Professional players need a B-flat piston trumpet for orchestra and solo work. They want to exchange its bell by hand, to suit a hall or to replace a dented one, and to correct the low notes while playing. The trumpet is held in the left hand for hours and blown with warm, wet breath. Its slides must come out for cleaning, and water must drain without removing them. It has to take any mouthpiece with the standard trumpet shank.

The maker is a small brass-instrument workshop. It has no draw bench and no equipment for forming tube by pressure from inside.

| Need | Target or limit |
|---|---|
| Yearly volume | 1,200 |
| Space in the case, mouthpiece fitted | 640 x 200 x 140 mm |
| Mass with mouthpiece | 1.5 kg at most |
| Tuning | A = 436 to 444 Hz |
| Valves one, two, three, slides home | Lower the pitch by two, one and three semitones, each within 20 cents |
| Correction of the lowest fingering while playing | 50 cents or more |
| Force to press a valve | 3.5 N at most |
| Valve return | 50 ms at most |
| Blowing pressure held | 0.15 bar |
| Mouthpiece shank | Taper 1:20, tip 9.7 mm, 25 mm inserted |
| Bell exchange | By hand, without tools |
| Loads without lasting bend | 100 N on a button; 100 N along the mouthpiece; 50 N from the thumb and 30 N from the ring finger on their slides; 40 N from the right little finger; 30 N sideways on the bell's rim |

## Design

**How much tube, and how to fold it**

A B-flat trumpet needs about 1.4 m of air column, and the case allows 640 mm. One long loop is enough. A second loop would shorten the trumpet further, but adds bends and joints that the case doesn't ask for.

The mouthpiece and leadpipe run 419 mm forward to the tuning bend. The air returns through the valves, turns in the bow behind them and leaves by the bell. With the tuning slide 22 mm out, the centreline measures 1,418 mm. I expect A = 440 at about 10 mm out, or 1,394 mm. The bore is 11.7 mm from the tuning slide to the bow, apart from 11.5 mm passages in the pistons and 12.75 mm gaps where slides are drawn out, and widens from there.

**Valve loops: single notes against combinations**

Measured from the casing's axis and back, the loops are 184, 94 and 274 mm long. Exact semitone ratios would need 171, 83 and 264 mm, but then all three valves together would be 60 mm short, and the player would have to push the third slide out 30 mm. My longer loops cut that to 13 mm. The price is that single valves play flat. With a third loop of 288 mm the slide would need only 6 mm, but that valve alone would play 25 cents flat, past the limit of 20. At 274 mm it plays 11 cents flat, or 15 with the tuning slide home.

The third slide moves 35 mm. That adds 70 mm to a 1,946 mm column, or 61 cents. A ring on its upper tube then meets the pin of a stop screw, so it can't fly off. All slides come out for cleaning: the third once that screw is removed, the tuning slide and bow once their collars are loosened.

**A valve that is quick and doesn't turn**

The passages are 11.5 mm across, but some slant, which makes their mouths up to 14.8 mm tall. A stroke of 16 mm leaves about 1.3 mm of piston, at the tightest place, between the passage in use and the next one at the same port. With a 12 mm stroke such mouths would overlap.

A piston made from thin tube with brazed-in liners is lighter, but its liners need forming tools that the shop lacks. I turn each piston with its spring barrel from nickel silver, mill the passages and grind the outside to 16.56 mm. It runs in a 16.6 mm brass bore, and the oil film in that 0.04 mm is the seal.

An acetal guide lies on a ledge in the casing, with one key in a notch, so the assembled valve seats one way only, as long as the guide isn't turned round in the piston. The barrel's slots run past the guide with 2.2 mm to spare at both ends of the stroke. The spring stands on the guide and lifts the stem.

The spring is 0.5 mm stainless wire, 8.5 mm across, with 12 coils. Its rate is 70,000 x 0.5⁴ / (8 x 8³ x 12) = 0.089 N/mm. Compressed by 24.8 mm at rest and 40.8 mm when pressed, it pushes with 2.2 to 3.6 N. The moving parts weigh an estimated 78 g, or 0.8 N, so the finger feels 1.4 to 2.9 N.

The casings stand 25 mm apart. Their 24 mm caps leave 1 mm between them for unscrewing.

**A bell that comes off and returns to the same length**

A plain slip joint with a clamp would be simple, but the bell could turn, and its depth would change the pitch. I use an M17 x 0.75 thread with a shoulder. About nine turns free the bell, and the shoulder always stops it at the same length.

A load of 30 N on the rim acts 328 mm ahead of the sleeve's thread neck, whose wall is 0.75 mm. Alone, that neck would see 30 x 328 / 131 mm³ = 75 MPa. A ring on the third casing therefore carries the sleeve 20 mm ahead of the shoulder, once the running play is taken up.

**Tubes without a draw bench**

Soft C260 brass serves for the slides and connecting tubes. Sliding legs are ground to 12.7 mm from 13 mm stock and run in 12.75 mm bores, greased. The second slide is lapped to 0.03 mm of play, so that its grease holds it.

The tuning slide and bow have radii of 31.5 and 37 mm, more than two tube diameters, and bend on a mandrel. The crooks and two elbows turn on a 10 mm radius, less than one diameter. They are pressed as halves and brazed. The leadpipe is a thick seamless tube, bored and honed to a taper that never narrows.

The bell is made in two pieces. Its stem is a folded and seamed sheet, ground to 0.6 mm. Its flare is spun from a disc to 0.5 mm and rolled over a wire at the rim.

**Turned and small pieces**

Casings, caps, stems, coupling, receiver and mouthpiece are turned from free-cutting C360. The receiver has the 1:20 taper over the shank's full 25 mm. Slit collars with thumb screws lock the tuning slide and the bow. A sprung plunger drains the tuning slide, and one under each crook drains the valve slides, which would otherwise have to come out to be emptied. The first crook leans, so the player rolls the trumpet about 40 degrees to the right to empty it. Springs, felts and rubber pads are coiled or die-cut from stock.

**Joining from the hottest seam to the coolest**

1. Braze the halves of crooks and elbows, and the bell's two parts, with spelter.
2. Silver-braze the casings, spacers, links, knuckles, elbows, braces, bell socket and bell ring into one block, then ream the casings.
3. Soft-solder the fixed tubes, collars and leadpipe, and build each slide in a jig that holds its legs parallel.
4. Buff and plate, with sliding faces and threads masked. Lap the pistons and slides.
5. Fit the slides, bow and bell, then the valves, caps and buttons, the plungers of the water keys, the thumb screws and the mouthpiece.

**Check against the brief**

| Target | Verdict |
|---|---|
| 1,200 a year | Shapes suit batch turning, bending, pressing and spinning; output to be tested |
| Case space | Met: 574 x 177 x 126 mm |
| Mass | Met: 1.36 kg, summed from the pieces |
| A = 436 to 444 Hz | 433 to 446 Hz by length, over 0 to 22 mm of slide; to be tested by playing |
| Valve intervals | Met by tube length: one, two and three are 15, 12 and 11 cents flat, or 18, 14 and 15 with the tuning slide home |
| Low-note correction | Met: 61 cents |
| Valve force | 2.9 N at the bottom of the stroke, with the valves upright and without friction; to be tested |
| Valve return | About 31 ms without friction; to be tested |
| 0.15 bar | To be tested; pistons and water keys seal by oil film only |
| Mouthpiece | Met: receiver tapers 1:20 and takes the 9.7 mm tip 25 mm deep |
| Bell exchange | Met: about nine turns by hand, no tool |
| 100 N on a button | Met: about 31 MPa in the top cap's floor, where even soft C360 bears about 125 |
| 100 N along the mouthpiece | Met: two 10 mm braces, 100 / 157 mm² = 0.6 MPa in the solder, which shears above 20 |
| 50 N, thumb | Met: 50 x 13 / 6.9 mm³ = 94 MPa in the saddle; soft nickel silver yields at 125 or more |
| 30 N, ring finger | An estimated 105 MPa, against about 125 for brass softened by its braze; to be tested |
| 40 N, little finger | 40 x 9 / 4.2 mm³ = 86 MPa in the hook's bend; to be tested, with its solder |
| 30 N, bell rim | 30 x 296 / 128 mm³ = 69 MPa in the soft stem; to be tested |

These weak spots remain:

- Valves one and two together play about 14 cents flat, and two and three about 6, and a slide that is already home can't correct that.
- Play in the guide lets a piston's ports stand about a quarter of a millimetre off.
- The threaded walls of the pistons and bell socket are 0.75 mm, and 0.55 mm under the turned lines that mark the second and third pistons, so they are tightened by hand only.
- The first slide has no outer stop, so it can slip off in play. It still needs a ring and pin like the third's.
- Valve life is untested. A wear test with warm, wet air has to come before release.

design.py (build123d, millimetres) builds the pieces and their assembly, and ends with product, the parts list, where each made piece names the folder of its shop programs. Its other words: bodies: what moves as one, the first standing still; joins: how the copies of a body hold; joints: a tree, each at 0 in the pose drawn; stops: copies that meet at the end of a range; springs: their two ends; order: each copy with the way it comes from, and how far; show: about six seconds of the product at work; stands: false if it is held, hung or bolted down; mounted: what a wall, door or bench holds; comes_out: pulls right out; yearly: how many are made in a year; spec: the ratings, loads, sizes and flows of such a product. Part 1 of 2:

FILE: design.py
"""B-flat piston trumpet with a screw-in bell. The second valve stands on the z axis; the bell points to +x."""
from math import asin, atan2, cos, degrees, hypot, radians, sin, tan

from build123d import *


# Tubing
TUBE, WALL = 12.7, 0.5
BORE = TUBE - 2 * WALL
OUTER = 13.5  # outer slide tubes
DRAWN = 13  # tube of the same bore, from which all sliding legs are ground and the bent knuckles milled
DRAWN_WALL = (DRAWN - BORE) / 2
LEAD_IN = (0.4, 1)  # on diameter and length, at the end of each sliding leg
PLAY = 0.05  # on diameter: slides and machined solder laps
SEAT = TUBE + PLAY
SOLDER_PLAY = 0.15  # on diameter, for the soldered lap on the bell's stem
END_GAP, SOLDER_GAP = 0.3, 0.1  # between tube ends inside a closed slide, and inside a soldered lap
SPIGOT_D, SPIGOT_L = 12.3, 5  # by which a leg is brazed flush into the tuning slide or the bow
CROOK_R, CROOK_TAIL = 10, 4
DRILL_CONE = 0.5 / tan(radians(59))  # height of a drill's point per mm of diameter

# Valve block
PITCH = 25
VALVE_X = {1: -PITCH, 2: 0, 3: PITCH}
LOW, MID, TOP = 43.5, 51.5, 114.5  # lower slide legs, inlet, leadpipe
HIGH = LOW + 2 * CROOK_R
CASING_D, BALUSTER_D = 18.6, 20
CASING_BORE, UPPER_BORE = 16.6, 18.2
CASING_FOOT, CASING_TOP = 6.5, 129
CAP_PITCH, CAP_THREAD = 0.5, 4.3  # M20 x 0.5
LEDGE_Z, NOTCH_W, NOTCH_H, NOTCH_TO = 94, 3.6, 2, 8.9  # one notch in the ledge, so that a piston seats one way only
SPACER_D, SPACER_Z = 7, (24, 76.5)
BRACE_D = 10
STROKE = 16

# Knuckles
ELBOW, ELBOW_LEAD, ELBOW_END, ELBOW_LAP = 90, 9.5, 15, 4.5  # angle; from the casing's axis to the bend, and to the open end
KNUCKLE, KNUCKLE_R, KNUCKLE_LEAD, KNUCKLE_END, KNUCKLE_LAP = 30, 20, 7.5, 19.5, 3  # a wider bend
KNUCKLE_SPIGOT = KNUCKLE_LAP + SOLDER_GAP  # the milled length at the open end
ELBOW_Y, KNUCKLE_Y = ELBOW_LEAD + CROOK_R, KNUCKLE_LEAD * sin(radians(KNUCKLE)) + KNUCKLE_R * (1 - cos(radians(KNUCKLE)))
FIRST_TILT = degrees(asin((ELBOW_Y - KNUCKLE_Y) / (2 * CROOK_R)))
FIRST_Z = LOW + 2 * CROOK_R * cos(radians(FIRST_TILT))
SECOND_PORT, SECOND_END, STUB_END = 243, 27, 15.5
ASIDE = 1.5  # links and second knuckles pass beside the casings' axes, which leaves a land between all ports
TRIM_R = CASING_BORE / 2  # knuckles are brazed in a jig and reamed flush with the casing's bore
# Ports (angle, height, offset to the left) in the air's order: in, to the slide, from the slide, out
PORTS = {
    1: [(0, MID, ASIDE), (180 + KNUCKLE, FIRST_Z, 0), (180 + ELBOW, LOW, 0), (180 - KNUCKLE, LOW, 0)],
    2: [(0, LOW, ASIDE), (SECOND_PORT, LOW, ASIDE), (SECOND_PORT, HIGH, ASIDE), (180, MID, -ASIDE)],
    3: [(360 - ELBOW, MID, 0), (0, HIGH, 0), (0, LOW, 0), (180, LOW, -ASIDE)],
}

# Inside the valves
PISTON_D, PISTON_FOOT, PISTON_TOP, PASSAGE = CASING_BORE - 0.04, 34, 89, 11.5
# Where the open passage, the one into the slide and the one out of it bend
KNEES = {
    1: [(0.9, 0.9, 45.9), (0.8, 0.7, 72.6), (-1.2, -0.6, 59.4)],
    2: [(-1.1, 0.9, 46), (1.2, -0.5, 59.5), (-0.6, 0, 73.7)],
    3: [(-0.7, -1, 46), (0.6, -0.4, 73.6), (0.6, 1.2, 59.5)],
}
BARREL_D, BARREL_NECK, BARREL_BORE, BARREL_FLOOR, BARREL_TOP, BARREL_THREAD, BARREL_DRILL = 13.5, 11.3, 9.5, 85.5, 124, 6, 7.5
MARK_Z, MARK_PITCH = 117, 1.2  # one, two or three turned lines tell the pistons apart
PLUG_D, PLUG_PITCH, PLUG_Z, SPRING_SEAT = 12, 0.75, 119.5, 9
SLOT_W, SLOT_R, SLOT_Z = 5.2, 2.1, (91.8, 114.7)
GUIDE_PLAY, GUIDE_T, GUIDE_D, GUIDE_KEY, GUIDE_RECESS = 0.2, 2.5, 18, 2, 0.7
GUIDE_W = SLOT_W - GUIDE_PLAY
SPRING_D, SPRING_WIRE, SPRING_COILS, SPRING_FREE = 8.5, 0.5, 12, 52
SPRING_FOOT, SPRING_TOP = LEDGE_Z + GUIDE_T - GUIDE_RECESS, BARREL_TOP - 1
SPRING_L = SPRING_TOP - SPRING_FOOT
FELT_D, FELT_T, PAD_T = 14, 3, 1.5
WELL_D, PAD_D = 13, 13.4  # the rubber pad grips in the well of the cap
STEM_D, STEM_HOLE, BUTTON_Z = 5.5, 6.2, 148
M3, M3_CORE, M3_PITCH = 3, 2.5, 0.5
BUTTON_STUD, STEM_TAP, STEM_DRILL = 5, 6, 8
FLANGE_Z, PAD_Z = CASING_TOP - FELT_T, BUTTON_Z - STROKE - PAD_T
FLUTE_D, FLUTE_DEPTH, CAP_FLUTES, BUTTON_FLUTES = 1.5, 0.2, 60, 48
BUTTON_D = 18
CAP_D, TOP_CAP_Z, TOP_CAP_H, BOTTOM_CAP_H = 24, 123.5, 10.5, 12.5

# Slides
FIRST_X, THIRD_X, TUNING_X, BOW_X = -93, 146.5, 177, -127  # centres of the crooks
FERRULE_L, SLEEVE_L = 7, 20
FIRST_ROOT, THIRD_ROOT, INLET_END = -PITCH - KNUCKLE_END, PITCH + STUB_END, PITCH + ELBOW_END
FIRST_SEAM, THIRD_SEAM = FIRST_ROOT + KNUCKLE_LAP - FERRULE_L, THIRD_ROOT + FERRULE_L / 2
FIRST_INNER_L, FIRST_LEG_L, THIRD_INNER_L = (span - CROOK_TAIL - END_GAP for span in (FIRST_ROOT - FIRST_X, -INLET_END - FIRST_X, THIRD_X - THIRD_ROOT))
FIRST_UPPER_L, FIRST_LOWER_L = FIRST_SEAM - FIRST_X, ELBOW_LAP - INLET_END - FIRST_X - FERRULE_L
THIRD_UPPER_L, THIRD_LOWER_L = THIRD_X - THIRD_SEAM, THIRD_X - SLEEVE_L - PITCH - BALUSTER_D / 2
SECOND_OUTER_L = SECOND_END + CROOK_TAIL - CASING_D / 2 - 0.2  # it runs right up to the casing
SECOND_LEG_D = SEAT - 0.03  # lapped closer, so that its grease holds the second slide
MAIN_OUTER_L, BOW_OUTER_L = 46.5, 9
TUNING_R, TUNING_SEAM = (TOP - MID) / 2, 82  # the upper leg enters the leadpipe here
TUNING_IN, TUNING_LEG = 22, 51
TUNING_END = INLET_END + TUNING_IN
TUNING_TAIL = TUNING_X - TUNING_END - TUNING_LEG
STOP_RING_D, STOP_RING_L, STOP_RING_X, THIRD_TRAVEL = 16.5, 2, 45.5, 35
STAY_D, STAY_X = 8, 136
RING_D, RING_WALL, RING_W, RING_X = 25, 1.5, 5, 72.5
SADDLE_T, SADDLE_R, SADDLE_LEGS, SADDLE_LEAN, SADDLE_X = 3, 13, (22, 17), 12, -53.5
SADDLE_W, SADDLE_EDGE = 5, 0.8  # flat bar with round edges
FOOT_W, FOOT_T, SADDLE_FOOT, RING_FOOT = 9.5, 1, (15, 4.8), (12, 12)  # the diamonds' points, behind and ahead of the stud
STUD_D, STUD_T = 7, 1.2
MOUNT = OUTER / 2 + FOOT_T  # from a slide's axis to the top of a foot
SADDLE_Z, RING_Z = MOUNT + STUD_T + SADDLE_T / 2 + SADDLE_R, MOUNT + STUD_T + RING_D / 2  # their centres, above that axis
HOOK_D, HOOK_FOOT, HOOK_R, HOOK_TURN, HOOK_ARM, HOOK_SINK, HOOK_X = 3.5, 30, 9, 150, 18, 1, 50.5
HOOK_TIP_R, HOOK_GROOVE = 1.5, (5, 0.8, 0.3)  # groove: from the tip, width, depth

# Slit collars. Each is soldered on its outer tube by a short lap; a cross slit frees the jaws that overhang the tube,
# and the screw pinches these on the leg that slides there.
COLLAR_D, COLLAR_L = 15.5, 11.5
COLLAR_LAP, SLIT, CROSS_SLIT, CROSS_TO, LUG_X, LUG_Y, SCREW_OFF, SCREW_Z = 3.5, 1, 0.5, -1.5, 13, 6, 9, 1.5
M4, M4_CORE, M4_PITCH, M4_CLEAR = 4, 3.3, 0.7, 4.2
NECK_D = 6
MAIN_COLLAR_X, MAIN_TILT = INLET_END - ELBOW_LAP + MAIN_OUTER_L - COLLAR_LAP + COLLAR_L / 2, 30
BOW_COLLAR_X, BOW_SCREW_TILT = FIRST_ROOT + KNUCKLE_LAP - BOW_OUTER_L + COLLAR_LAP - COLLAR_L / 2, 40

# The third slide's stop: a screw, tight in a post behind the lower tube, whose pin stands in the way of the ring
PIN_D, PIN_GAP = 3, 0.3
POST_D, POST_L, POST_BACK, POST_TILT = 10, 8, 6, 30
POST_Y, POST_Z = 2 * CROOK_R * sin(radians(POST_TILT)), 2 * CROOK_R * cos(radians(POST_TILT)) + POST_BACK  # from the lower and the upper tube's axis
STOP_X = STOP_RING_X + STOP_RING_L + THIRD_TRAVEL + PIN_D / 2

# Water keys
KEY_D, KEY_L, KEY_OFF, KEY_ANGLE = 9, 13.5, 6.3, 17
KEY_BORE, KEY_SHOULDER, KEY_STROKE, KEY_DRAIN_Z, DRAIN = 5, 12.5, 2.5, 7.8, 2
KEY_THREAD, KEY_PITCH, KEY_PLUG, KEY_TAP, KEY_HEX = 6, 0.5, 3.5, 4.5, 2
KEY_BUTTON, NIPPLE_D, FLANGE_D = 3.5, 6, 8
WATER_HOLE, KEY_POCKET, KEY_POCKET_Z = 2.5, 3.5, (1, 8.5)
KEY_SPRING_D, KEY_SPRING_WIRE, KEY_SPRING_COILS, KEY_SPRING_FREE = 3.2, 0.4, 8, 9.3
KEY_SPRING_L = KEY_POCKET_Z[1] - KEY_POCKET_Z[0]
KNOB_ANGLE, KNOB_FOOT = 30, 6

# Mouthpiece, leadpipe, bow and bell
SHANK_TIP, SHANK_TAPER, SHANK_IN, SHANK_GAP = 9.7, 1 / 20, 25, 3  # standard trumpet shank
MOUTHPIECE_L, SHANK_L, THROAT = 92, 57, 3.7
CUP_THREAD, CUP_PITCH, SHANK_THREAD, SHANK_END = 8, 0.5, 62, 63.3  # the cup screws on the shank
RECEIVER_X, RECEIVER_L = -175, 57.5
LEADPIPE_X, TENON_D, TENON_L = RECEIVER_X + RECEIVER_L, 11.5, 10  # the receiver's tenon is soldered into the leadpipe
LEADPIPE_L, SLIDE_SEAT = TUNING_SEAM - LEADPIPE_X, TUNING_SEAM - INLET_END + END_GAP
BELL_Y, BELL_Z = 21.5, 116
BOW_R, BOW_TILT = hypot(BELL_Z - LOW, BELL_Y - KNUCKLE_Y) / 2, degrees(atan2(BELL_Y - KNUCKLE_Y, BELL_Z - LOW))
BOW_JOINT_X, BOW_FERRULE_L = -107, 8
BOW_LEG_L = FIRST_ROOT - END_GAP - BOW_JOINT_X
SOCKET_D, SOCKET_X, SOCKET_L, BOW_LAP = 18.5, -49, 54, 22
TAPER_X, TAPER_D, TAPER_BORE = -121, 14.5, 13.6  # the bow widens in a leg of its own, brazed on flush
TAPER_L = SOCKET_X + BOW_LAP - TAPER_X
BELL_THREAD, BELL_PITCH, BELL_PLUG, PLUG_BORE, BELL_LAP = 17, 0.75, 7, 14.5, 20
BELL_NUT_X, BELL_NUT_D, BELL_NUT_L, BELL_GRIP = SOCKET_X + SOCKET_L, 19, 31, (1, 12)
BELL_GRIP_D = 18.5  # before knurling: the crests rise to 18.9 at most, and pass through the ring
BELL_RING_D, BELL_RING_L = 24, 8  # brazed to the third casing on one mandrel with the socket; the nut turns in it
BELL_X = BELL_NUT_X + BELL_NUT_L - BELL_LAP
BELL_TAIL, BELL_JOINT, BELL_STEM_L, BELL_STEM_WALL = 16.3, 26.5, 195, 0.6
BELL_FLARE = [(BELL_JOINT / 2, BELL_STEM_L), (16.2, 232), (21, 266), (25.7, 283), (34.5, 299), (45, 309), (59, 315.5)]
FLARE_SLOPE = 3.5
RIM_WIRE, RIM_SLOPE, RIM_CURL = 1.5, 18, 270
RIM_R = RIM_WIRE / 2 + 0.02
RIM_CENTRE = Vector(BELL_FLARE[-1]) + Vector(0, -RIM_R).rotate(Axis.Z, RIM_SLOPE)

# Outlines of the turned pieces, from the lowest z upward: (diameter, z), with a radius where an arc ends


def vee(d, z, depth=0.3):
    """A turned line round a diameter."""
    return [(d, z - depth * 1.2), (d - 2 * depth, z), (d, z + depth * 1.2)]


def shank(z):
    return SHANK_TIP + SHANK_TAPER * z


def bell_stem(z):
    return BELL_TAIL + (BELL_JOINT - BELL_TAIL) * z / BELL_STEM_L


def leg(z0, z1, d=TUBE):
    """A sliding leg, with its lead-in at z1."""
    return [(d, z0), (d, z1 - LEAD_IN[1]), (d - LEAD_IN[0], z1)]


SHANK = [(SHANK_TIP, 0), (shank(30), 30), (shank(30), 44.5), (10, 45.3), (10.3, 46.3), (10, 55.5, 15), (10, SHANK_L), (7.3, SHANK_L), (7.3, SHANK_L + 0.9),
         (CUP_THREAD, SHANK_L + 1.3), (CUP_THREAD, SHANK_THREAD - 0.35), (7.3, SHANK_THREAD), (7.3, SHANK_END)]
MOUTHPIECE = [(10.5, SHANK_L), (11.5, SHANK_L + 0.5), (18.2, 72.4, -36), *vee(18.2, 73), (18.4, 79), (17.8, 79.5), (19.6, 80.2), (19.6, 81), (25.5, 83, 6),
              (26.6, 84, -1.2), (26.6, 88.5), (19.6, MOUTHPIECE_L, -3.5)]
BACKBORE = [(8.7, 0), (6.6, 38), (5, SHANK_END)]
THROAT_FLARE = [(BACKBORE[-1][0], SHANK_END + END_GAP), (THROAT, 78)]
CUP = [(7, 85.5), (16.4, 90.6, -7), (19.2, MOUTHPIECE_L, 1.4)]
RECEIVER = [(13, 0), (14, 0.5), (13.9, 16.4, -90), (13.2, 16.9), (13.8, 17.4), *vee(13.8, 19), *vee(13.8, 51.3), *vee(13.8, 53.5), (13.8, RECEIVER_L),
            (TENON_D - PLAY, RECEIVER_L), (TENON_D - PLAY, RECEIVER_L + TENON_L - SOLDER_GAP)]
RECEIVER_TAPER = [(shank(SHANK_IN) - 0.02, 0), (shank(-SHANK_GAP) - 0.02, SHANK_IN + SHANK_GAP)]
VENTURI = [(8.8, SHANK_IN + SHANK_GAP), (9.5, RECEIVER[-1][1])]
LEADPIPE = [(VENTURI[-1][0], TENON_L), (11.4, 63), (11.4, 135), (BORE, LEADPIPE_L - SLIDE_SEAT)]  # its bore
CASING_LOWER = [(19.3, CASING_FOOT), (BALUSTER_D, CASING_FOOT + 0.35), (BALUSTER_D, CASING_FOOT + CAP_THREAD), (19.3, CASING_FOOT + CAP_THREAD + 0.4), (19.3, 12.7),
                (BALUSTER_D, 12.7), (BALUSTER_D, 13.5), (CASING_D, 15), (CASING_D, 60)]
CASING_UPPER = [(CASING_D, 60), (CASING_D, 81.8), (19.6, 82.3), *vee(19.6, 83.2), (19.6, 84.1), (CASING_D, 84.8), (CASING_D, 85.3), (19.2, 93.4, -13.5), (BALUSTER_D, 94), (BALUSTER_D, 123.2),
                (19.3, 123.2), (19.3, CASING_TOP - CAP_THREAD - 0.4), (BALUSTER_D, CASING_TOP - CAP_THREAD), (BALUSTER_D, CASING_TOP - 0.35), (19.3, CASING_TOP)]
CASING_CHAMBER = [(UPPER_BORE, LEDGE_Z), (UPPER_BORE, CASING_TOP)]
PISTON = [(PISTON_D - 0.6, PISTON_FOOT), (PISTON_D, PISTON_FOOT + 0.5), (PISTON_D, PISTON_TOP - 0.3), (PISTON_D - 0.6, PISTON_TOP),
          (BARREL_NECK, PISTON_TOP), (BARREL_NECK, SLOT_Z[1] - 1.5), (BARREL_D, SLOT_Z[1] + 1)]  # with its spring barrel
PISTON_SKIRT = [(15, PISTON_FOOT), (15, PISTON_FOOT + 2.5)]
STEM = [(11, PLUG_Z), (PLUG_D, PLUG_Z + 0.5), (PLUG_D, BARREL_TOP - 1.7), (11, BARREL_TOP - 1.2), (11, BARREL_TOP),
        (BARREL_D, BARREL_TOP), (BARREL_D, FLANGE_Z), (STEM_D, FLANGE_Z), (STEM_D, BUTTON_Z)]
BUTTON = [(2.3, -BUTTON_STUD), (M3, 0.35 - BUTTON_STUD), (M3, -1.5), (2.3, -1.1), (2.3, 0), (14.5, 0), (BUTTON_D, 1.3, -3), (BUTTON_D, 2.6), (15.6, 4, -1.6), (14.8, 4), (14.8, 4.7), (14.2, 5)]
TOP_CAP = [(21.4, 0), (22, 0.3), *vee(22, 2.6, 0.2), (22.6, 5.3), (CAP_D, 6), (CAP_D, 9), (21.2, TOP_CAP_H, -2.5)]
TOP_CAP_WELL = [(WELL_D, PAD_Z - TOP_CAP_Z), (WELL_D, 8), (19.4, 8), (19.4, TOP_CAP_H - 0.3), (20, TOP_CAP_H)]
BOTTOM_CAP = [(19, 0), (23, 3, -4), (CAP_D, 3.5), (CAP_D, 7), (23, 7.6), *vee(22.8, 10, 0.2), (22.2, 12.2), (21.6, BOTTOM_CAP_H)]
BOTTOM_CAP_WELL, VENT = [(18, 1.2), (18, CASING_FOOT)], 3
SPIGOT = [(SPIGOT_D, SOLDER_GAP - SPIGOT_L), (SPIGOT_D, 0)]
BOW_TAPER = [*SPIGOT, (DRAWN, 0), (TAPER_D, TAPER_L - BOW_LAP - 10), *leg(TAPER_L - BOW_LAP, TAPER_L, TAPER_D)[1:]]
BOW_TAPER_BORE = [(11.6, SPIGOT[0][1]), (11.6, 0), (TAPER_BORE, TAPER_L)]
SOCKET = [(15.7, 0), (16.3, 0.3), (16.3, 2.5), (17.5, 2.5), (SOCKET_D, 3.2), (SOCKET_D, SOCKET_L)]
SOCKET_SEAT = [(TAPER_D + PLAY, 0), (TAPER_D + PLAY, BOW_LAP)]
SOCKET_BORE = [(TAPER_BORE, BOW_LAP), (PLUG_BORE, SOCKET_L - BELL_PLUG - 0.5)]
BELL_NUT = [(16, -BELL_PLUG), (BELL_THREAD, 0.5 - BELL_PLUG), (BELL_THREAD, -1.8), (16, -1.2), (16, 0), (BELL_GRIP_D, 0), (BELL_GRIP_D, BELL_GRIP[1] + 1),
            (BELL_NUT_D, BELL_GRIP[1] + 2), (BELL_NUT_D, BELL_NUT_L - 1), (BELL_NUT_D - 0.6, BELL_NUT_L)]
BELL_NUT_BORE = [(PLUG_BORE, -BELL_PLUG), (PLUG_BORE, 0), (BELL_TAIL - 2 * BELL_STEM_WALL, BELL_NUT_L - BELL_LAP),
                 (BELL_TAIL + SOLDER_PLAY, BELL_NUT_L - BELL_LAP), (bell_stem(BELL_LAP) + SOLDER_PLAY, BELL_NUT_L)]
BELL_RING = [(BELL_RING_D - 1, -BELL_RING_L / 2), (BELL_RING_D, 0.5 - BELL_RING_L / 2), (BELL_RING_D, BELL_RING_L / 2 - 0.5), (BELL_RING_D - 1, BELL_RING_L / 2)]
BOW_FERRULE = [(14, 0), *vee(14, 2, 0.15), (14, BOW_FERRULE_L)]
BOW_FERRULE_BORE = [(DRAWN + PLAY, 0), (DRAWN + PLAY, BOW_FERRULE_L / 2), (SEAT, BOW_FERRULE_L / 2 + 0.3), (SEAT, BOW_FERRULE_L)]
STOP_RING = [(STOP_RING_D - 0.6, 0), (STOP_RING_D, 0.3), (STOP_RING_D, STOP_RING_L - 0.3), (STOP_RING_D - 0.6, STOP_RING_L)]
FINGER_RING = [(RING_D - 0.6, -RING_W / 2), (RING_D, 0.3 - RING_W / 2), (RING_D, RING_W / 2 - 0.3), (RING_D - 0.6, RING_W / 2)]
SCREW = [(PIN_D, -LUG_Y), (M4, 0.5 - LUG_Y), (M4, LUG_Y), (NECK_D, LUG_Y)]
THUMB_SCREW = [*SCREW, (NECK_D, 9.8), (9.5, 11), (9.5, 12.6), (0, 14.4, -7.5)]
STOP_SCREW = [(PIN_D, OUTER / 2 + PIN_GAP - POST_Z), (PIN_D, -POST_L - 0.5), (M4, -POST_L), (M4, -1.8), (PIN_D, -1.2), (PIN_D, 0), (7, 0), (7, 4), (6, 4.5)]  # its head
BOW_SCREW = [*SCREW, (NECK_D, 7.2), (11.5, 16), (11.5, 17.5), (9.5, 18.5, -1)]
KNOB = [(KNOB_FOOT, -0.8), (KNOB_FOOT, 0.9), (3, 1.6), (3, 2.2), (KNOB_FOOT, 3.5), (KNOB_FOOT, 4.2), (0, 5.4, -4.5)]
KEY_BODY = [(8.4, 0), (KEY_D, 0.3), (KEY_D, KEY_L - 2), (5, KEY_L, -2)]

KEY_CAP = [(0, -2), (8.4, 0, -6), (5.3, 0), (5.3, 0.8), (KEY_THREAD, 1.2), (KEY_THREAD, KEY_PLUG - 0.35), (5.3, KEY_PLUG)]

PLUNGER = [(KEY_BORE - PLAY, KEY_PLUG + KEY_STROKE), (KEY_BORE - PLAY, 9.7), (2.8, 9.7), (2.8, 11.6), (KEY_BORE - PLAY, 11.6), (KEY_BORE - PLAY, KEY_SHOULDER),
           (KEY_BUTTON - 0.1, KEY_SHOULDER), (KEY_BUTTON - 0.1, 15.9), (2.2, 16.5, -0.6)]
NIPPLE_L = KEY_OFF - KEY_D / 2
NIPPLE = [(NIPPLE_D, -1.2), (NIPPLE_D, 0.6), (FLANGE_D, 1.3), (FLANGE_D, NIPPLE_L + 1.5)]
NIPPLE_SEATS = [(TUNING_R, DRAWN), (CROOK_R, TUBE)]  # radius and tube of the two bends
# Posts with a hollow seat at each end: diameter, waist, gap, and the radii of the two seats
SPACER = (SPACER_D, 6, PITCH - CASING_D, CASING_D / 2, CASING_D / 2)
STAY = (STAY_D, 5.5, 2 * CROOK_R - OUTER, OUTER / 2, OUTER / 2)
LEADPIPE_BRACE = (BRACE_D, BRACE_D, ELBOW_Y - BALUSTER_D / 2 - OUTER / 2, BALUSTER_D / 2, OUTER / 2)
BELL_BRACE = (BRACE_D, BRACE_D, BELL_Y - BALUSTER_D / 2 - SOCKET_D / 2, BALUSTER_D / 2, SOCKET_D / 2)
SADDLE_STUD = (STUD_D, STUD_D, STUD_T, MOUNT, SADDLE_R + SADDLE_T / 2)
RING_STUD = (STUD_D, STUD_D, STUD_T, MOUNT, RING_D / 2)

UP = (Align.CENTER, Align.CENTER, Align.MIN)


def section(outline):
    """The half section between an outline and the z axis."""
    points = [(0, outline[0][1]), *outline, (0, outline[-1][1]), (0, outline[0][1])]
    with BuildSketch(Plane.XZ) as sketch:
        with BuildLine():
            for a, b in zip(points, points[1:]):
                start, end = (a[0] / 2, a[1]), (b[0] / 2, b[1])
                if len(b) == 3:
                    RadiusArc(start, end, b[2])
                elif start != end:
                    Line(start, end)
        make_face()
    return sketch.sketch


def turned(outline, *hollows):
    with BuildPart() as piece:
        revolve(section(outline), Axis.Z)
        for hollow in hollows:
            revolve(section(hollow), Axis.Z, mode=Mode.SUBTRACT)
    return piece.part


def hole(d, z0, z1):
    return [(d, min(z0, z1)), (d, max(z0, z1))]


def drilled(d, mouth, bottom):
    """A hole that ends in the drill's point."""
    point = (0, bottom + (d if bottom > mouth else -d) * DRILL_CONE)
    return sorted([(d, mouth), (d, bottom), point], key=lambda p: p[1])


def sag(r, d):
    """How far a seat of radius r rises at the edge of a diameter d."""
    return r - (r * r - d * d / 4) ** 0.5


def bend_path(start, lead, radius, angle, tail):
    """Along x from start to lead, a bend toward +y, and a straight tail."""
    with BuildLine() as path:
        line = Line((start, 0), (lead, 0))
        arc = JernArc(line @ 1, line % 1, radius, angle)
        Line(arc @ 1, arc @ 1 + (arc % 1) * tail)
    return path.wire()


def bent(bend, d, wall=0):
    with BuildPart() as piece:
        with BuildSketch(Plane.YZ.offset(bend[0])):
            Circle(d / 2)
            if wall:
                Circle(d / 2 - wall, mode=Mode.SUBTRACT)
        sweep(path=bend_path(*bend))
    return piece.part


# Bends: start, lead, radius, angle, tail
CROOK_BEND = (-CROOK_TAIL, 0, CROOK_R, 180, CROOK_TAIL)
ELBOW_BEND = (5, ELBOW_LEAD, CROOK_R, ELBOW, ELBOW_END - CROOK_R)
KNUCKLE_BEND = (5, KNUCKLE_LEAD, KNUCKLE_R, KNUCKLE, KNUCKLE_END - KNUCKLE_LEAD * cos(radians(KNUCKLE)) - KNUCKLE_R * sin(radians(KNUCKLE)))
TUNING_BEND = (-TUNING_TAIL, 0, TUNING_R, 180, TUNING_TAIL)
BOW_BEND = (BOW_X - BOW_JOINT_X, 0, BOW_R, 180, TAPER_X - BOW_X)
HOOK_BEND = (-HOOK_FOOT, 0, HOOK_R, HOOK_TURN, HOOK_ARM)
SADDLE_BEND = (-SADDLE_LEGS[0], 0, SADDLE_R, 180 - SADDLE_LEAN, SADDLE_LEGS[1])


def on_bend(radius, angle, out=0):
    """A place on a crook, so far outside its centre line; z points away from the crook's centre."""
    return Pos(0, radius) * Rot(0, 0, angle) * Pos(0, -radius - out) * Rot(90, 0, 0)


def port(angle, z, aside):
    """The place of a knuckle on a casing: x points out of the port."""
    return Rot(0, 0, angle) * Pos(0, aside, z)


def mouth(angle, z, aside, d):
    """Where a port's axis meets the diameter d."""
    return (port(angle, z, aside) * Pos((d * d / 4 - aside**2) ** 0.5, 0)).position


def screw_in(side):
    """The place of a screw in its collar: z points from the slit to the head."""
    return Pos(SCREW_OFF, 0, SCREW_Z) * Rot(90 * side, 0, 0)


def passages(valve):
    """Mouth and knee of each leg of a piston's three passages."""
    inlet, to_slide, from_slide, outlet = PORTS[valve]
    ways = [(inlet, outlet, 0), (inlet, to_slide, STROKE), (from_slide, outlet, STROKE)]
    return [(mouth(angle, z + rise, aside, PISTON_D), Vector(knee)) for (*ends, rise), knee in zip(ways, KNEES[valve]) for angle, z, aside in ends]


def make_casing(valve):
    with BuildPart() as casing:
        add(turned(CASING_LOWER + CASING_UPPER, hole(CASING_BORE, CASING_FOOT, CASING_TOP), CASING_CHAMBER))
        with Locations(*[port(*place) * Rot(0, 90, 0) for place in PORTS[valve]]):
            Cylinder(SEAT / 2, CASING_D, align=UP, mode=Mode.SUBTRACT)
        with Locations(port(90, LEDGE_Z, 0)):
            Box(NOTCH_TO, NOTCH_W, NOTCH_H, align=(Align.MIN, Align.CENTER, Align.MAX), mode=Mode.SUBTRACT)
    return casing.part


def piston_outline(valve):
    return [*PISTON, *[point for k in range(valve) for point in vee(BARREL_D, MARK_Z + k * MARK_PITCH, 0.2)], (BARREL_D, BARREL_TOP)]


def make_piston(valve):
    with BuildPart() as piston:
        add(turned(piston_outline(valve), PISTON_SKIRT, hole(BARREL_BORE, BARREL_FLOOR, BARREL_TOP),
                   hole(PLUG_D - PLUG_PITCH, BARREL_TOP - BARREL_DRILL, BARREL_TOP), hole(PLUG_D, BARREL_TOP - BARREL_THREAD, BARREL_TOP)))
        with BuildSketch(Plane.XZ):
            with Locations((0, sum(SLOT_Z) / 2)):
                RectangleRounded(SLOT_W, SLOT_Z[1] - SLOT_Z[0], SLOT_R)
        extrude(amount=BARREL_D, both=True, mode=Mode.SUBTRACT)
        for end, knee in passages(valve):
            with Locations(Plane(knee, z_dir=end - knee)):
                add(turned([(0, -PASSAGE / 2), (PASSAGE, 0, -PASSAGE / 2), (PASSAGE, 2 * PISTON_D)]), mode=Mode.SUBTRACT)
    return piston.part


def make_guide():
    """It lies on the casing's ledge with both ends, and its key drops into the notch."""
    with BuildPart() as guide:
        with BuildSketch():
            Circle(GUIDE_D / 2)
            Rectangle(GUIDE_W, 2 * GUIDE_D, mode=Mode.INTERSECT)
        extrude(amount=GUIDE_T)
        with Locations((0, NOTCH_TO - GUIDE_PLAY)):
            Box(NOTCH_W - GUIDE_PLAY, GUIDE_KEY, NOTCH_H, align=(Align.CENTER, Align.MAX, Align.MAX))
        with Locations((0, 0, GUIDE_T - GUIDE_RECESS)):
            Cylinder(SPRING_SEAT / 2, GUIDE_RECESS, align=UP, mode=Mode.SUBTRACT)
    return guide.part


def make_tube(d, bore, length):
    with BuildPart() as tube:
        with BuildSketch():
            Circle(d / 2)
            Circle(bore / 2, mode=Mode.SUBTRACT)
        extrude(amount=length)
    return tube.part


def make_valve_spring():
    return make_tube(SPRING_D, SPRING_D - 2 * SPRING_WIRE, SPRING_L)


def make_key_spring():
    return make_tube(KEY_SPRING_D, KEY_SPRING_D - 2 * KEY_SPRING_WIRE, KEY_SPRING_L)


def make_felt():
    return make_tube(FELT_D, STEM_D, FELT_T)


def make_pad():
    return make_tube(PAD_D, STEM_HOLE, PAD_T)


def make_stem():
    return turned(STEM, hole(SPRING_SEAT, PLUG_Z, SPRING_TOP), drilled(M3_CORE, BUTTON_Z, BUTTON_Z - STEM_DRILL), hole(M3, BUTTON_Z - STEM_TAP, BUTTON_Z))


def flute_circle(d):
    return (d + FLUTE_D) / 2 - FLUTE_DEPTH


def fluted(blank, d, count):
    with BuildPart() as piece:
        add(blank)
        with BuildSketch():
            with PolarLocations(flute_circle(d), count):
                Circle(FLUTE_D / 2)
        extrude(amount=d, mode=Mode.SUBTRACT)
    return piece.part


def make_button():
    return fluted(turned(BUTTON), BUTTON_D, BUTTON_FLUTES)


def make_top_cap():
    return fluted(turned(TOP_CAP, hole(BALUSTER_D, 0, CASING_TOP - TOP_CAP_Z), hole(STEM_HOLE, 0, TOP_CAP_H), TOP_CAP_WELL), CAP_D, CAP_FLUTES)


def make_bottom_cap():
    return fluted(turned(BOTTOM_CAP, hole(BALUSTER_D, CASING_FOOT, BOTTOM_CAP_H), BOTTOM_CAP_WELL, hole(VENT, 0, CASING_FOOT)), CAP_D, CAP_FLUTES)


def post_outline(d, waist, gap, r0, r1):
    neck = [(d, gap / 2 - (d - waist) * 0.7), (waist, gap / 2), (d, gap / 2 + (d - waist) * 0.7)] if waist < d else []
    return [(d, -sag(r0, d)), *neck, (d, gap + sag(r1, d))]


def make_post(d, waist, gap, r0, r1, crossed=False):
    with BuildPart() as post:
        add(turned(post_outline(d, waist, gap, r0, r1)))
        with Locations((0, 0, -r0)):
            Cylinder(r0, 2 * d, rotation=(0, 90, 0), mode=Mode.SUBTRACT)
        with Locations((0, 0, gap + r1)):
            Cylinder(r1, 2 * d, rotation=(90, 0, 0) if crossed else (0, 90, 0), mode=Mode.SUBTRACT)
    return post.part


def make_port_tube(outline, aside, *casings):
    """A straight knuckle along z, trimmed to the bores of the casings at these heights."""
    with BuildPart() as knuckle:
        add(turned(outline, hole(BORE, 0, outline[-1][1])))
        with Locations(*[(0, -aside, z) for z in casings]):
            Cylinder(TRIM_R, 2 * TUBE, rotation=(0, 90, 0), mode=Mode.SUBTRACT)
    return knuckle.part


def make_link():
    return make_port_tube(hole(TUBE, 0, PITCH), ASIDE, 0, PITCH)


def make_second_knuckle():
    return make_port_tube(leg(0, SECOND_END, SECOND_LEG_D), ASIDE, 0)


def make_third_knuckle():
    return make_port_tube(hole(TUBE, 0, STUB_END), 0, 0)


def make_knuckle():
    path = bend_path(*KNUCKLE_BEND)
    with BuildPart() as knuckle:
        add(bent(KNUCKLE_BEND, DRAWN, DRAWN_WALL))
        with Locations(Plane.YZ, Plane(path @ 1, z_dir=path % 1).offset(-KNUCKLE_SPIGOT)):
            add(make_tube(2 * TUBE, TUBE, CASING_D / 2), mode=Mode.SUBTRACT)
        Cylinder(TRIM_R, 2 * TUBE, mode=Mode.SUBTRACT)
    return knuckle.part


def make_elbow_half(side):
    with BuildPart() as half:
        add(bent(ELBOW_BEND, TUBE, WALL))
        Cylinder(TRIM_R, 2 * TUBE, mode=Mode.SUBTRACT)
        split(bisect_by=Plane.XY, keep=Keep.TOP if side > 0 else Keep.BOTTOM)
    return half.part


def make_crook_half(side):
    with BuildPart() as half:
        add(bent(CROOK_BEND, TUBE, WALL))
        with Locations(on_bend(CROOK_R, KEY_ANGLE)):
            Cylinder(WATER_HOLE / 2, TUBE, align=UP, mode=Mode.SUBTRACT)
        split(bisect_by=Plane.XY, keep=Keep.TOP if side > 0 else Keep.BOTTOM)
    return half.part


def make_outer_tube(length):
    return make_tube(OUTER, SEAT, length)


def make_inner_tube(length):
    return turned(leg(0, length), hole(BORE, 0, length))


def make_tuning_slide():
    with BuildPart() as slide:
        add(bent(TUNING_BEND, DRAWN, DRAWN_WALL))
        with Locations(*[Plane.YZ.offset(TUNING_BEND[0]) * Pos(y, 0) for y in (0, 2 * TUNING_R)]):
            Cylinder((SPIGOT_D + PLAY) / 2, SPIGOT_L, align=UP, mode=Mode.SUBTRACT)
        with Locations(on_bend(TUNING_R, KEY_ANGLE)):
            Cylinder(WATER_HOLE / 2, TUBE, align=UP, mode=Mode.SUBTRACT)
    return slide.part


def make_tuning_leg():
    # A piece of its own, so that it can be ground; its seam is buffed out
    return turned(SPIGOT + leg(0, TUNING_LEG), hole(BORE, -SPIGOT_L, TUNING_LEG))


def make_bow():
    with BuildPart() as bow:
        add(bent(BOW_BEND, DRAWN, DRAWN_WALL))
        with Locations(Plane.YZ.offset(-BOW_BEND[-1]) * Pos(2 * BOW_R, 0)):
            Cylinder((SPIGOT_D + PLAY) / 2, SPIGOT_L, align=UP, mode=Mode.SUBTRACT)
    return bow.part


def make_bow_taper():
    return turned(BOW_TAPER, BOW_TAPER_BORE)


def make_bow_ferrule():
    return turned(BOW_FERRULE, BOW_FERRULE_BORE)


def make_mouthpiece_shank():
    return turned(SHANK, BACKBORE)


def make_mouthpiece():
    floor = THROAT_FLARE[0][1]
    return turned(MOUTHPIECE, hole(CUP_THREAD, SHANK_L, SHANK_THREAD + 0.8), hole(CUP_THREAD - CUP_PITCH, SHANK_L, floor), THROAT_FLARE,
                  hole(THROAT, floor, MOUTHPIECE_L), drilled(CUP[0][0], MOUTHPIECE_L, CUP[0][1]), CUP)


def make_receiver():
    return turned(RECEIVER, RECEIVER_TAPER, VENTURI)


def make_leadpipe():
    return turned(hole(OUTER, 0, LEADPIPE_L), hole(TENON_D, 0, TENON_L), LEADPIPE, hole(SEAT, LEADPIPE[-1][1], LEADPIPE_L))


def make_bell_socket():
    return turned(SOCKET, SOCKET_SEAT, SOCKET_BORE, hole(BELL_THREAD, SOCKET_BORE[-1][1], SOCKET_L))

def make_bell_nut():
    return turned(BELL_NUT, BELL_NUT_BORE)


def make_bell_ring():
    with BuildPart() as ring:
        add(turned(BELL_RING, hole(BELL_NUT_D + PLAY, -BELL_RING_L, BELL_RING_L)))
        with Locations((0, -BELL_Y)):
            Cylinder(BALUSTER_D / 2, BELL_RING_D, rotation=(0, 90, 0), mode=Mode.SUBTRACT)
    return ring.part


def make_bell_stem():
    outline = [(BELL_TAIL, 0), (BELL_JOINT, BELL_STEM_L)]
    return turned(outline, [(d - 2 * BELL_STEM_WALL, z) for d, z in outline])


def bell_face(side, rolled=True):
    """The flare's inside (1) or outside (-1), as radius and length; until the rim is rolled it runs on straight."""
    neck, rim, curl = Vector(0, 1).rotate(Axis.Z, -FLARE_SLOPE), Vector(1, 0).rotate(Axis.Z, RIM_SLOPE), RIM_R + WALL / 2
    middle = Edge.make_spline([*[(r - WALL / 2, z) for r, z in BELL_FLARE[:-1]], RIM_CENTRE + rim.rotate(Axis.Z, 90) * curl], [neck, rim])
    with BuildLine() as face:
        wall = [middle @ (k / 40) + (middle % (k / 40)).rotate(Axis.Z, 90) * side * WALL / 2 for k in range(41)]
        flare = Spline([(wall[0].X, BELL_STEM_L), *wall[1:]], tangents=[neck, rim])
        if rolled:
            JernArc(flare @ 1, rim, curl + side * WALL / 2, -RIM_CURL)
        else:
            Line(flare @ 1, flare @ 1 + rim * curl * radians(RIM_CURL))
    return Wire(face.edges().sort_by(lambda edge: edge.center().X))


def make_bell(rolled=True):
    # The flare of a two-piece bell: spun from a disc, and brazed to the stem; the seam is buffed out
    inside, outside = bell_face(1, rolled), bell_face(-1, rolled)
    with BuildPart() as bell:
        with BuildSketch(Plane.XZ):
            with BuildLine():
                add([inside, outside])
                Line(inside @ 0, outside @ 0)
                Line(inside @ 1, outside @ 1)
            make_face()
        revolve(axis=Axis.Z)
    return bell.part


def make_rim_wire():
    with BuildPart() as wire:
        Torus(RIM_CENTRE.X, RIM_WIRE / 2)
    return wire.part


def collar_outline():
    with BuildSketch() as outline:
        Circle(COLLAR_D / 2)
        Rectangle(LUG_X, 2 * LUG_Y, align=(Align.MIN, Align.CENTER))
        fillet(outline.vertices().group_by(Axis.X)[-2], 2.5)
        fillet(outline.vertices().group_by(Axis.X)[-1], 1)
    return outline.sketch


def make_collar(side):
    """The lug on this side of the slit is tapped."""
    with BuildPart() as collar:
        extrude(collar_outline(), amount=COLLAR_L / 2, both=True)
        Hole(SEAT / 2)
        with Locations((0, 0, -COLLAR_L / 2)):
            Cylinder((OUTER + PLAY) / 2, COLLAR_LAP, align=UP, mode=Mode.SUBTRACT)
        with Locations((CROSS_TO, 0, COLLAR_LAP - COLLAR_L / 2)):
            Box(2 * LUG_X, 2 * COLLAR_D, CROSS_SLIT, align=(Align.MIN, Align.CENTER, Align.MIN), mode=Mode.SUBTRACT)
        Box(LUG_X, SLIT, COLLAR_L, align=(Align.MIN, Align.CENTER, Align.CENTER), mode=Mode.SUBTRACT)
        with Locations(screw_in(side)):
            Cylinder(M4 / 2, COLLAR_D, mode=Mode.SUBTRACT)
            Cylinder(M4_CLEAR / 2, COLLAR_D, align=UP, mode=Mode.SUBTRACT)
    return collar.part


def make_thumb_screw():
    return turned(THUMB_SCREW)


def make_bow_screw():
    return turned(BOW_SCREW)


def make_stop_ring():
    return turned(STOP_RING, hole(OUTER + PLAY, 0, STOP_RING_L))


def make_stop_post():
    with BuildPart() as post:
        add(make_tube(POST_D, M4, -POST_L))
        with Locations((0, POST_Y, -POST_BACK)):
            Cylinder(OUTER / 2, 2 * POST_D, rotation=(0, 90, 0), mode=Mode.SUBTRACT)
    return post.part


def make_stop_screw():
    return turned(STOP_SCREW)


def make_finger_ring():
    return turned(FINGER_RING, hole(RING_D - 2 * RING_WALL, -RING_W, RING_W))


def make_thumb_saddle():
    with BuildPart() as saddle:
        with BuildSketch(Plane.YZ.offset(SADDLE_BEND[0])):
            RectangleRounded(SADDLE_T, SADDLE_W, SADDLE_EDGE)
        sweep(path=bend_path(*SADDLE_BEND))
    return saddle.part


def make_foot(behind, ahead):
    with BuildPart() as foot:
        with BuildSketch():
            Polygon((-behind, 0), (0, -FOOT_W / 2), (ahead, 0), (0, FOOT_W / 2), align=None)
        extrude(amount=OUTER)
        Cylinder(OUTER / 2 + FOOT_T, 2 * behind, rotation=(0, 90, 0), mode=Mode.INTERSECT)
        Cylinder(OUTER / 2, 2 * behind, rotation=(0, 90, 0), mode=Mode.SUBTRACT)
    return foot.part


def make_finger_hook():
    path = bend_path(*HOOK_BEND)
    at, width, depth = HOOK_GROOVE
    with BuildPart() as hook:
        add(bent(HOOK_BEND, HOOK_D))
        fillet(hook.faces().sort_by_distance(path @ 1)[0].edges().sort_by_distance(path @ 1)[0], HOOK_TIP_R)
        with Locations(Plane(path @ 1, z_dir=path % 1).offset(-at)):
            add(make_tube(2 * HOOK_D, HOOK_D - 2 * depth, width), mode=Mode.SUBTRACT)
        with Locations((0, HOOK_SINK - HOOK_D / 2 - OUTER / 2)):
            Cylinder(OUTER / 2, 3 * HOOK_FOOT, rotation=(0, 90, 0), mode=Mode.SUBTRACT)
    return hook.part


def make_pull_knob():
    with BuildPart() as knob:
        add(turned(KNOB))
        with Locations((0, -CROOK_R, -TUBE / 2)):
            Torus(CROOK_R, TUBE / 2, mode=Mode.SUBTRACT)
    return knob.part


def make_key_body():
    with BuildPart() as body:
        add(turned(KEY_BODY, hole(KEY_BORE, 0, KEY_SHOULDER), hole(KEY_BUTTON, 0, KEY_L), hole(KEY_THREAD, 0, KEY_TAP)))
        with Locations(Plane.YZ * Pos(0, KEY_DRAIN_Z)):
            Cylinder(DRAIN / 2, KEY_D, mode=Mode.SUBTRACT)
    return body.part


def make_key_nipple(radius, tube):
    """Hollowed for the key's body at one end, and for the bent tube at its flange."""
    with BuildPart() as nipple:
        add(turned(NIPPLE, hole(DRAIN, -KEY_D, KEY_D)))
        with Locations((0, 0, -KEY_D / 2)):
            Cylinder(KEY_D / 2, KEY_L, rotation=(90, 0, 0), mode=Mode.SUBTRACT)
        with Locations((0, 0, NIPPLE_L + tube / 2 + radius)):
            Torus(radius, tube / 2, rotation=(90, 0, 0), mode=Mode.SUBTRACT)
    return nipple.part


def make_key_plunger():
    return turned(PLUNGER, hole(KEY_POCKET, 0, KEY_POCKET_Z[1]))


def make_key_cap():
    with BuildPart() as cap:
        add(turned(KEY_CAP, hole(KEY_POCKET, KEY_POCKET_Z[0], KEY_PLUG)))
        with BuildSketch():
            RegularPolygon(KEY_HEX / 2, 6, major_radius=False)  # for a 2 mm hexagon key; also the vent
        extrude(amount=KEY_PLUG, both=True, mode=Mode.SUBTRACT)
    return cap.part


def along(x, y, z, way=1):
    """The place of a round piece that starts here and points to +x, or to -x; its own x points down."""
    return Location(Plane((x, y, z), x_dir=(0, 0, -1), z_dir=(way, 0, 0)))


def crook_at(x, y, z, way=1, tilt=0):
    """The place of a U whose lower leg runs to this point; its upper leg leans to +y by tilt."""
    return Pos(x, y, z) * Rot(-tilt, 0, 0) * Rot(0, 0, 90 - 90 * way) * Rot(90, 0, 0)


FLIP = Rot(180, 0, 0)
VALVES = [Pos(x, 0) for x in VALVE_X.values()]
ELBOWS = [VALVES[2] * port(*PORTS[3][0]), VALVES[0] * port(*PORTS[1][2]) * FLIP]
KNUCKLES = [VALVES[0] * port(*PORTS[1][3]), VALVES[0] * port(*PORTS[1][1]) * FLIP]
SECOND_KNUCKLES = [port(*place) * along(0, 0, 0) for place in PORTS[2][1:3]]
SECOND_WAY = Vector(1, 0).rotate(Axis.Z, SECOND_PORT)
SECOND_AT = port(*PORTS[2][1]) * Pos(SECOND_END + CROOK_TAIL + PLAY, 0)
CROOKS = [crook_at(FIRST_X, -ELBOW_Y, LOW, -1, FIRST_TILT), SECOND_AT * crook_at(0, 0, 0), crook_at(THIRD_X, 0, LOW)]
TUNING_AT = crook_at(TUNING_X, -ELBOW_Y, MID)
COLLARS = [along(MAIN_COLLAR_X, -ELBOW_Y, MID) * Rot(0, 0, 90 - MAIN_TILT), along(BOW_COLLAR_X, KNUCKLE_Y, LOW, -1) * Rot(0, 0, BOW_SCREW_TILT - 90)]
SCREWS = [COLLARS[0] * screw_in(1), COLLARS[1] * screw_in(-1)]
STOP_AT = Pos(STOP_X, 0, HIGH) * Rot(POST_TILT - 180, 0, 0) * Pos(0, 0, POST_Z)
MOUNTS = [Pos(SADDLE_X, -KNUCKLE_Y, FIRST_Z), Pos(RING_X, 0, HIGH)]
DRAINS = [TUNING_AT * on_bend(TUNING_R, KEY_ANGLE, DRAWN / 2 + KEY_OFF), *[at * on_bend(CROOK_R, KEY_ANGLE, TUBE / 2 + KEY_OFF) for at in CROOKS]]
KEYS = [drain * Rot(0, 90, 0) * Rot(turn, 0, 0) * Pos(0, 0, -KEY_DRAIN_Z) for drain, turn in zip(DRAINS, (-90, 90, 90, 90))]
BELL_AT = along(BELL_X, BELL_Y, BELL_Z)
MOUTHPIECE_AT = along(RECEIVER_X + SHANK_IN, -ELBOW_Y, TOP, -1)

if __name__ == "__main__":
    spacer, link, guide, spring, stem = make_post(*SPACER), make_link(), make_guide(), make_valve_spring(), make_stem()
    felt, pad, button, top_cap, bottom_cap = make_felt(), make_pad(), make_button(), make_top_cap(), make_bottom_cap()
    ferrule, third_inner = make_outer_tube(FERRULE_L), make_inner_tube(THIRD_INNER_L)
    assembly = Compound(children=[
        VALVES[0] * make_casing(1),  # First casing-1
        VALVES[1] * make_casing(2),  # Second casing-1
        VALVES[2] * make_casing(3),  # Third casing-1
        *[along(x + CASING_D / 2, 0, z) * spacer for x in (-PITCH, 0) for z in SPACER_Z],  # Spacer
        *[along(x, ASIDE, z) * link for x, z in ((-PITCH, MID), (0, LOW))],  # Link
        *[at * make_elbow_half(1) for at in ELBOWS],  # Elbow left half
        *[at * make_elbow_half(-1) for at in ELBOWS],  # Elbow right half
        *[at * make_knuckle() for at in KNUCKLES],  # Knuckle
        *[at * make_second_knuckle() for at in SECOND_KNUCKLES],  # Second knuckle
        *[along(PITCH, 0, z) * make_third_knuckle() for z in (LOW, HIGH)],  # Third knuckle
        VALVES[0] * make_piston(1),  # First piston-1
        VALVES[1] * make_piston(2),  # Second piston-1
        VALVES[2] * make_piston(3),  # Third piston-1
        *[at * Pos(0, 0, LEDGE_Z) * guide for at in VALVES],  # Guide
        *[at * Pos(0, 0, SPRING_FOOT) * spring for at in VALVES],  # Valve spring
        *[at * stem for at in VALVES],  # Stem
        *[at * Pos(0, 0, FLANGE_Z) * felt for at in VALVES],  # Felt
        *[at * Pos(0, 0, TOP_CAP_Z) * top_cap for at in VALVES],  # Top cap
        *[at * Pos(0, 0, PAD_Z) * pad for at in VALVES],  # Pad
        *[at * Pos(0, 0, BUTTON_Z) * button for at in VALVES],  # Button
        *[at * bottom_cap for at in VALVES],  # Bottom cap
        *[at * make_crook_half(1) for at in CROOKS],  # Crook left half
        *[at * make_crook_half(-1) for at in CROOKS],  # Crook right half
        along(FIRST_SEAM, -KNUCKLE_Y, FIRST_Z) * ferrule,  # Ferrule-1
        along(FIRST_X, -ELBOW_Y, LOW) * ferrule,  # Ferrule-2
        along(THIRD_SEAM, 0, HIGH, -1) * ferrule,  # Ferrule-3
        along(FIRST_ROOT - SOLDER_GAP, -KNUCKLE_Y, FIRST_Z, -1) * make_inner_tube(FIRST_INNER_L),  # First inner tube-1
        along(FIRST_X + CROOK_TAIL + SOLDER_GAP, -ELBOW_Y, LOW) * make_inner_tube(FIRST_LEG_L),  # First leg-1
        along(FIRST_X, -KNUCKLE_Y, FIRST_Z) * make_outer_tube(FIRST_UPPER_L),  # First upper tube-1
        along(FIRST_X + FERRULE_L, -ELBOW_Y, LOW) * make_outer_tube(FIRST_LOWER_L),  # First lower tube-1
        *[SECOND_AT * along(0, 0, z, -1) * make_outer_tube(SECOND_OUTER_L) for z in (0, 2 * CROOK_R)],  # Second outer tube
        CROOKS[1] * on_bend(CROOK_R, 90 - KNOB_ANGLE) * Rot(90, 0, 0) * Pos(0, 0, TUBE / 2) * make_pull_knob(),  # Pull knob-1
        along(THIRD_ROOT + SOLDER_GAP, 0, HIGH) * third_inner,  # Third inner tube-1
        along(THIRD_X - CROOK_TAIL - SOLDER_GAP, 0, LOW, -1) * third_inner,  # Third inner tube-2
        along(THIRD_SEAM, 0, HIGH) * make_outer_tube(THIRD_UPPER_L),  # Third upper tube-1
        along(THIRD_X - SLEEVE_L, 0, LOW, -1) * make_outer_tube(THIRD_LOWER_L),  # Third lower tube-1
        along(THIRD_X, 0, LOW, -1) * make_outer_tube(SLEEVE_L),  # Third sleeve-1
        along(STOP_RING_X, 0, HIGH) * make_stop_ring(),  # Stop ring-1
        STOP_AT * make_stop_post(),  # Stop post-1
        STOP_AT * make_stop_screw(),  # Stop screw-1
        Pos(STAY_X, 0, LOW + OUTER / 2) * make_post(*STAY),  # Stay-1
        MOUNTS[0] * make_foot(*SADDLE_FOOT),  # Saddle foot-1
        MOUNTS[1] * make_foot(*RING_FOOT),  # Ring foot-1
        MOUNTS[0] * Pos(0, 0, MOUNT) * make_post(*SADDLE_STUD, crossed=True),  # Saddle stud-1
        MOUNTS[1] * Pos(0, 0, MOUNT) * make_post(*RING_STUD, crossed=True),  # Ring stud-1
        MOUNTS[0] * Pos(SADDLE_R, 0, SADDLE_Z) * Rot(0, 90, 0) * Rot(-90, 0, 0) * make_thumb_saddle(),  # Thumb saddle-1
        MOUNTS[1] * Pos(0, 0, RING_Z) * Rot(90, 0, 0) * make_finger_ring(),  # Finger ring-1
        along(INLET_END - ELBOW_LAP, -ELBOW_Y, MID) * make_outer_tube(MAIN_OUTER_L),  # Main outer tube-1
        along(FIRST_ROOT + KNUCKLE_LAP, KNUCKLE_Y, LOW, -1) * make_outer_tube(BOW_OUTER_L),  # Bow outer tube-1
        COLLARS[0] * make_collar(1),  # Tuning collar-1
        COLLARS[1] * make_collar(-1),  # Bow collar-1
        SCREWS[0] * make_thumb_screw(),  # Thumb screw-1

        SCREWS[1] * make_bow_screw(),  # Bow screw-1
        TUNING_AT * make_tuning_slide(),  # Tuning slide-1

        *[along(TUNING_END + TUNING_LEG, -ELBOW_Y, z, -1) * make_tuning_leg() for z in (MID, TOP)],  # Tuning leg
        DRAINS[0] * FLIP * Pos(0, 0, KEY_D / 2) * make_key_nipple(*NIPPLE_SEATS[0]),  # Key nipple-1
        *[drain * FLIP * Pos(0, 0, KEY_D / 2) * make_key_nipple(*NIPPLE_SEATS[1]) for drain in DRAINS[1:]],  # Crook nipple
        *[at * make_key_body() for at in KEYS],  # Key body
        *[at * make_key_plunger() for at in KEYS],  # Key plunger
        *[at * Pos(0, 0, KEY_POCKET_Z[0]) * make_key_spring() for at in KEYS],  # Key spring
        *[at * make_key_cap() for at in KEYS],  # Key cap
        *[Pos(x, -BALUSTER_D / 2, TOP) * Rot(0, 90, 0) * Rot(90, 0, 0) * make_post(*LEADPIPE_BRACE, crossed=True) for x in (-PITCH, PITCH)],  # Leadpipe brace
        along(LEADPIPE_X, -ELBOW_Y, TOP) * make_leadpipe(),  # Leadpipe-1
        along(RECEIVER_X, -ELBOW_Y, TOP) * make_receiver(),  # Receiver-1
        MOUTHPIECE_AT * make_mouthpiece_shank(),  # Mouthpiece shank-1
        MOUTHPIECE_AT * make_mouthpiece(),  # Mouthpiece-1
        crook_at(HOOK_X, -ELBOW_Y, TOP + OUTER / 2 + HOOK_D / 2 - HOOK_SINK, -1) * make_finger_hook(),  # Finger hook-1
        crook_at(BOW_X, KNUCKLE_Y, LOW, -1, BOW_TILT) * make_bow(),  # Bow-1
        along(TAPER_X, BELL_Y, BELL_Z) * make_bow_taper(),  # Bow taper-1
        along(BOW_JOINT_X - BOW_FERRULE_L / 2, KNUCKLE_Y, LOW) * make_bow_ferrule(),  # Bow ferrule-1
        along(BOW_JOINT_X, KNUCKLE_Y, LOW) * make_inner_tube(BOW_LEG_L),  # Bow leg-1
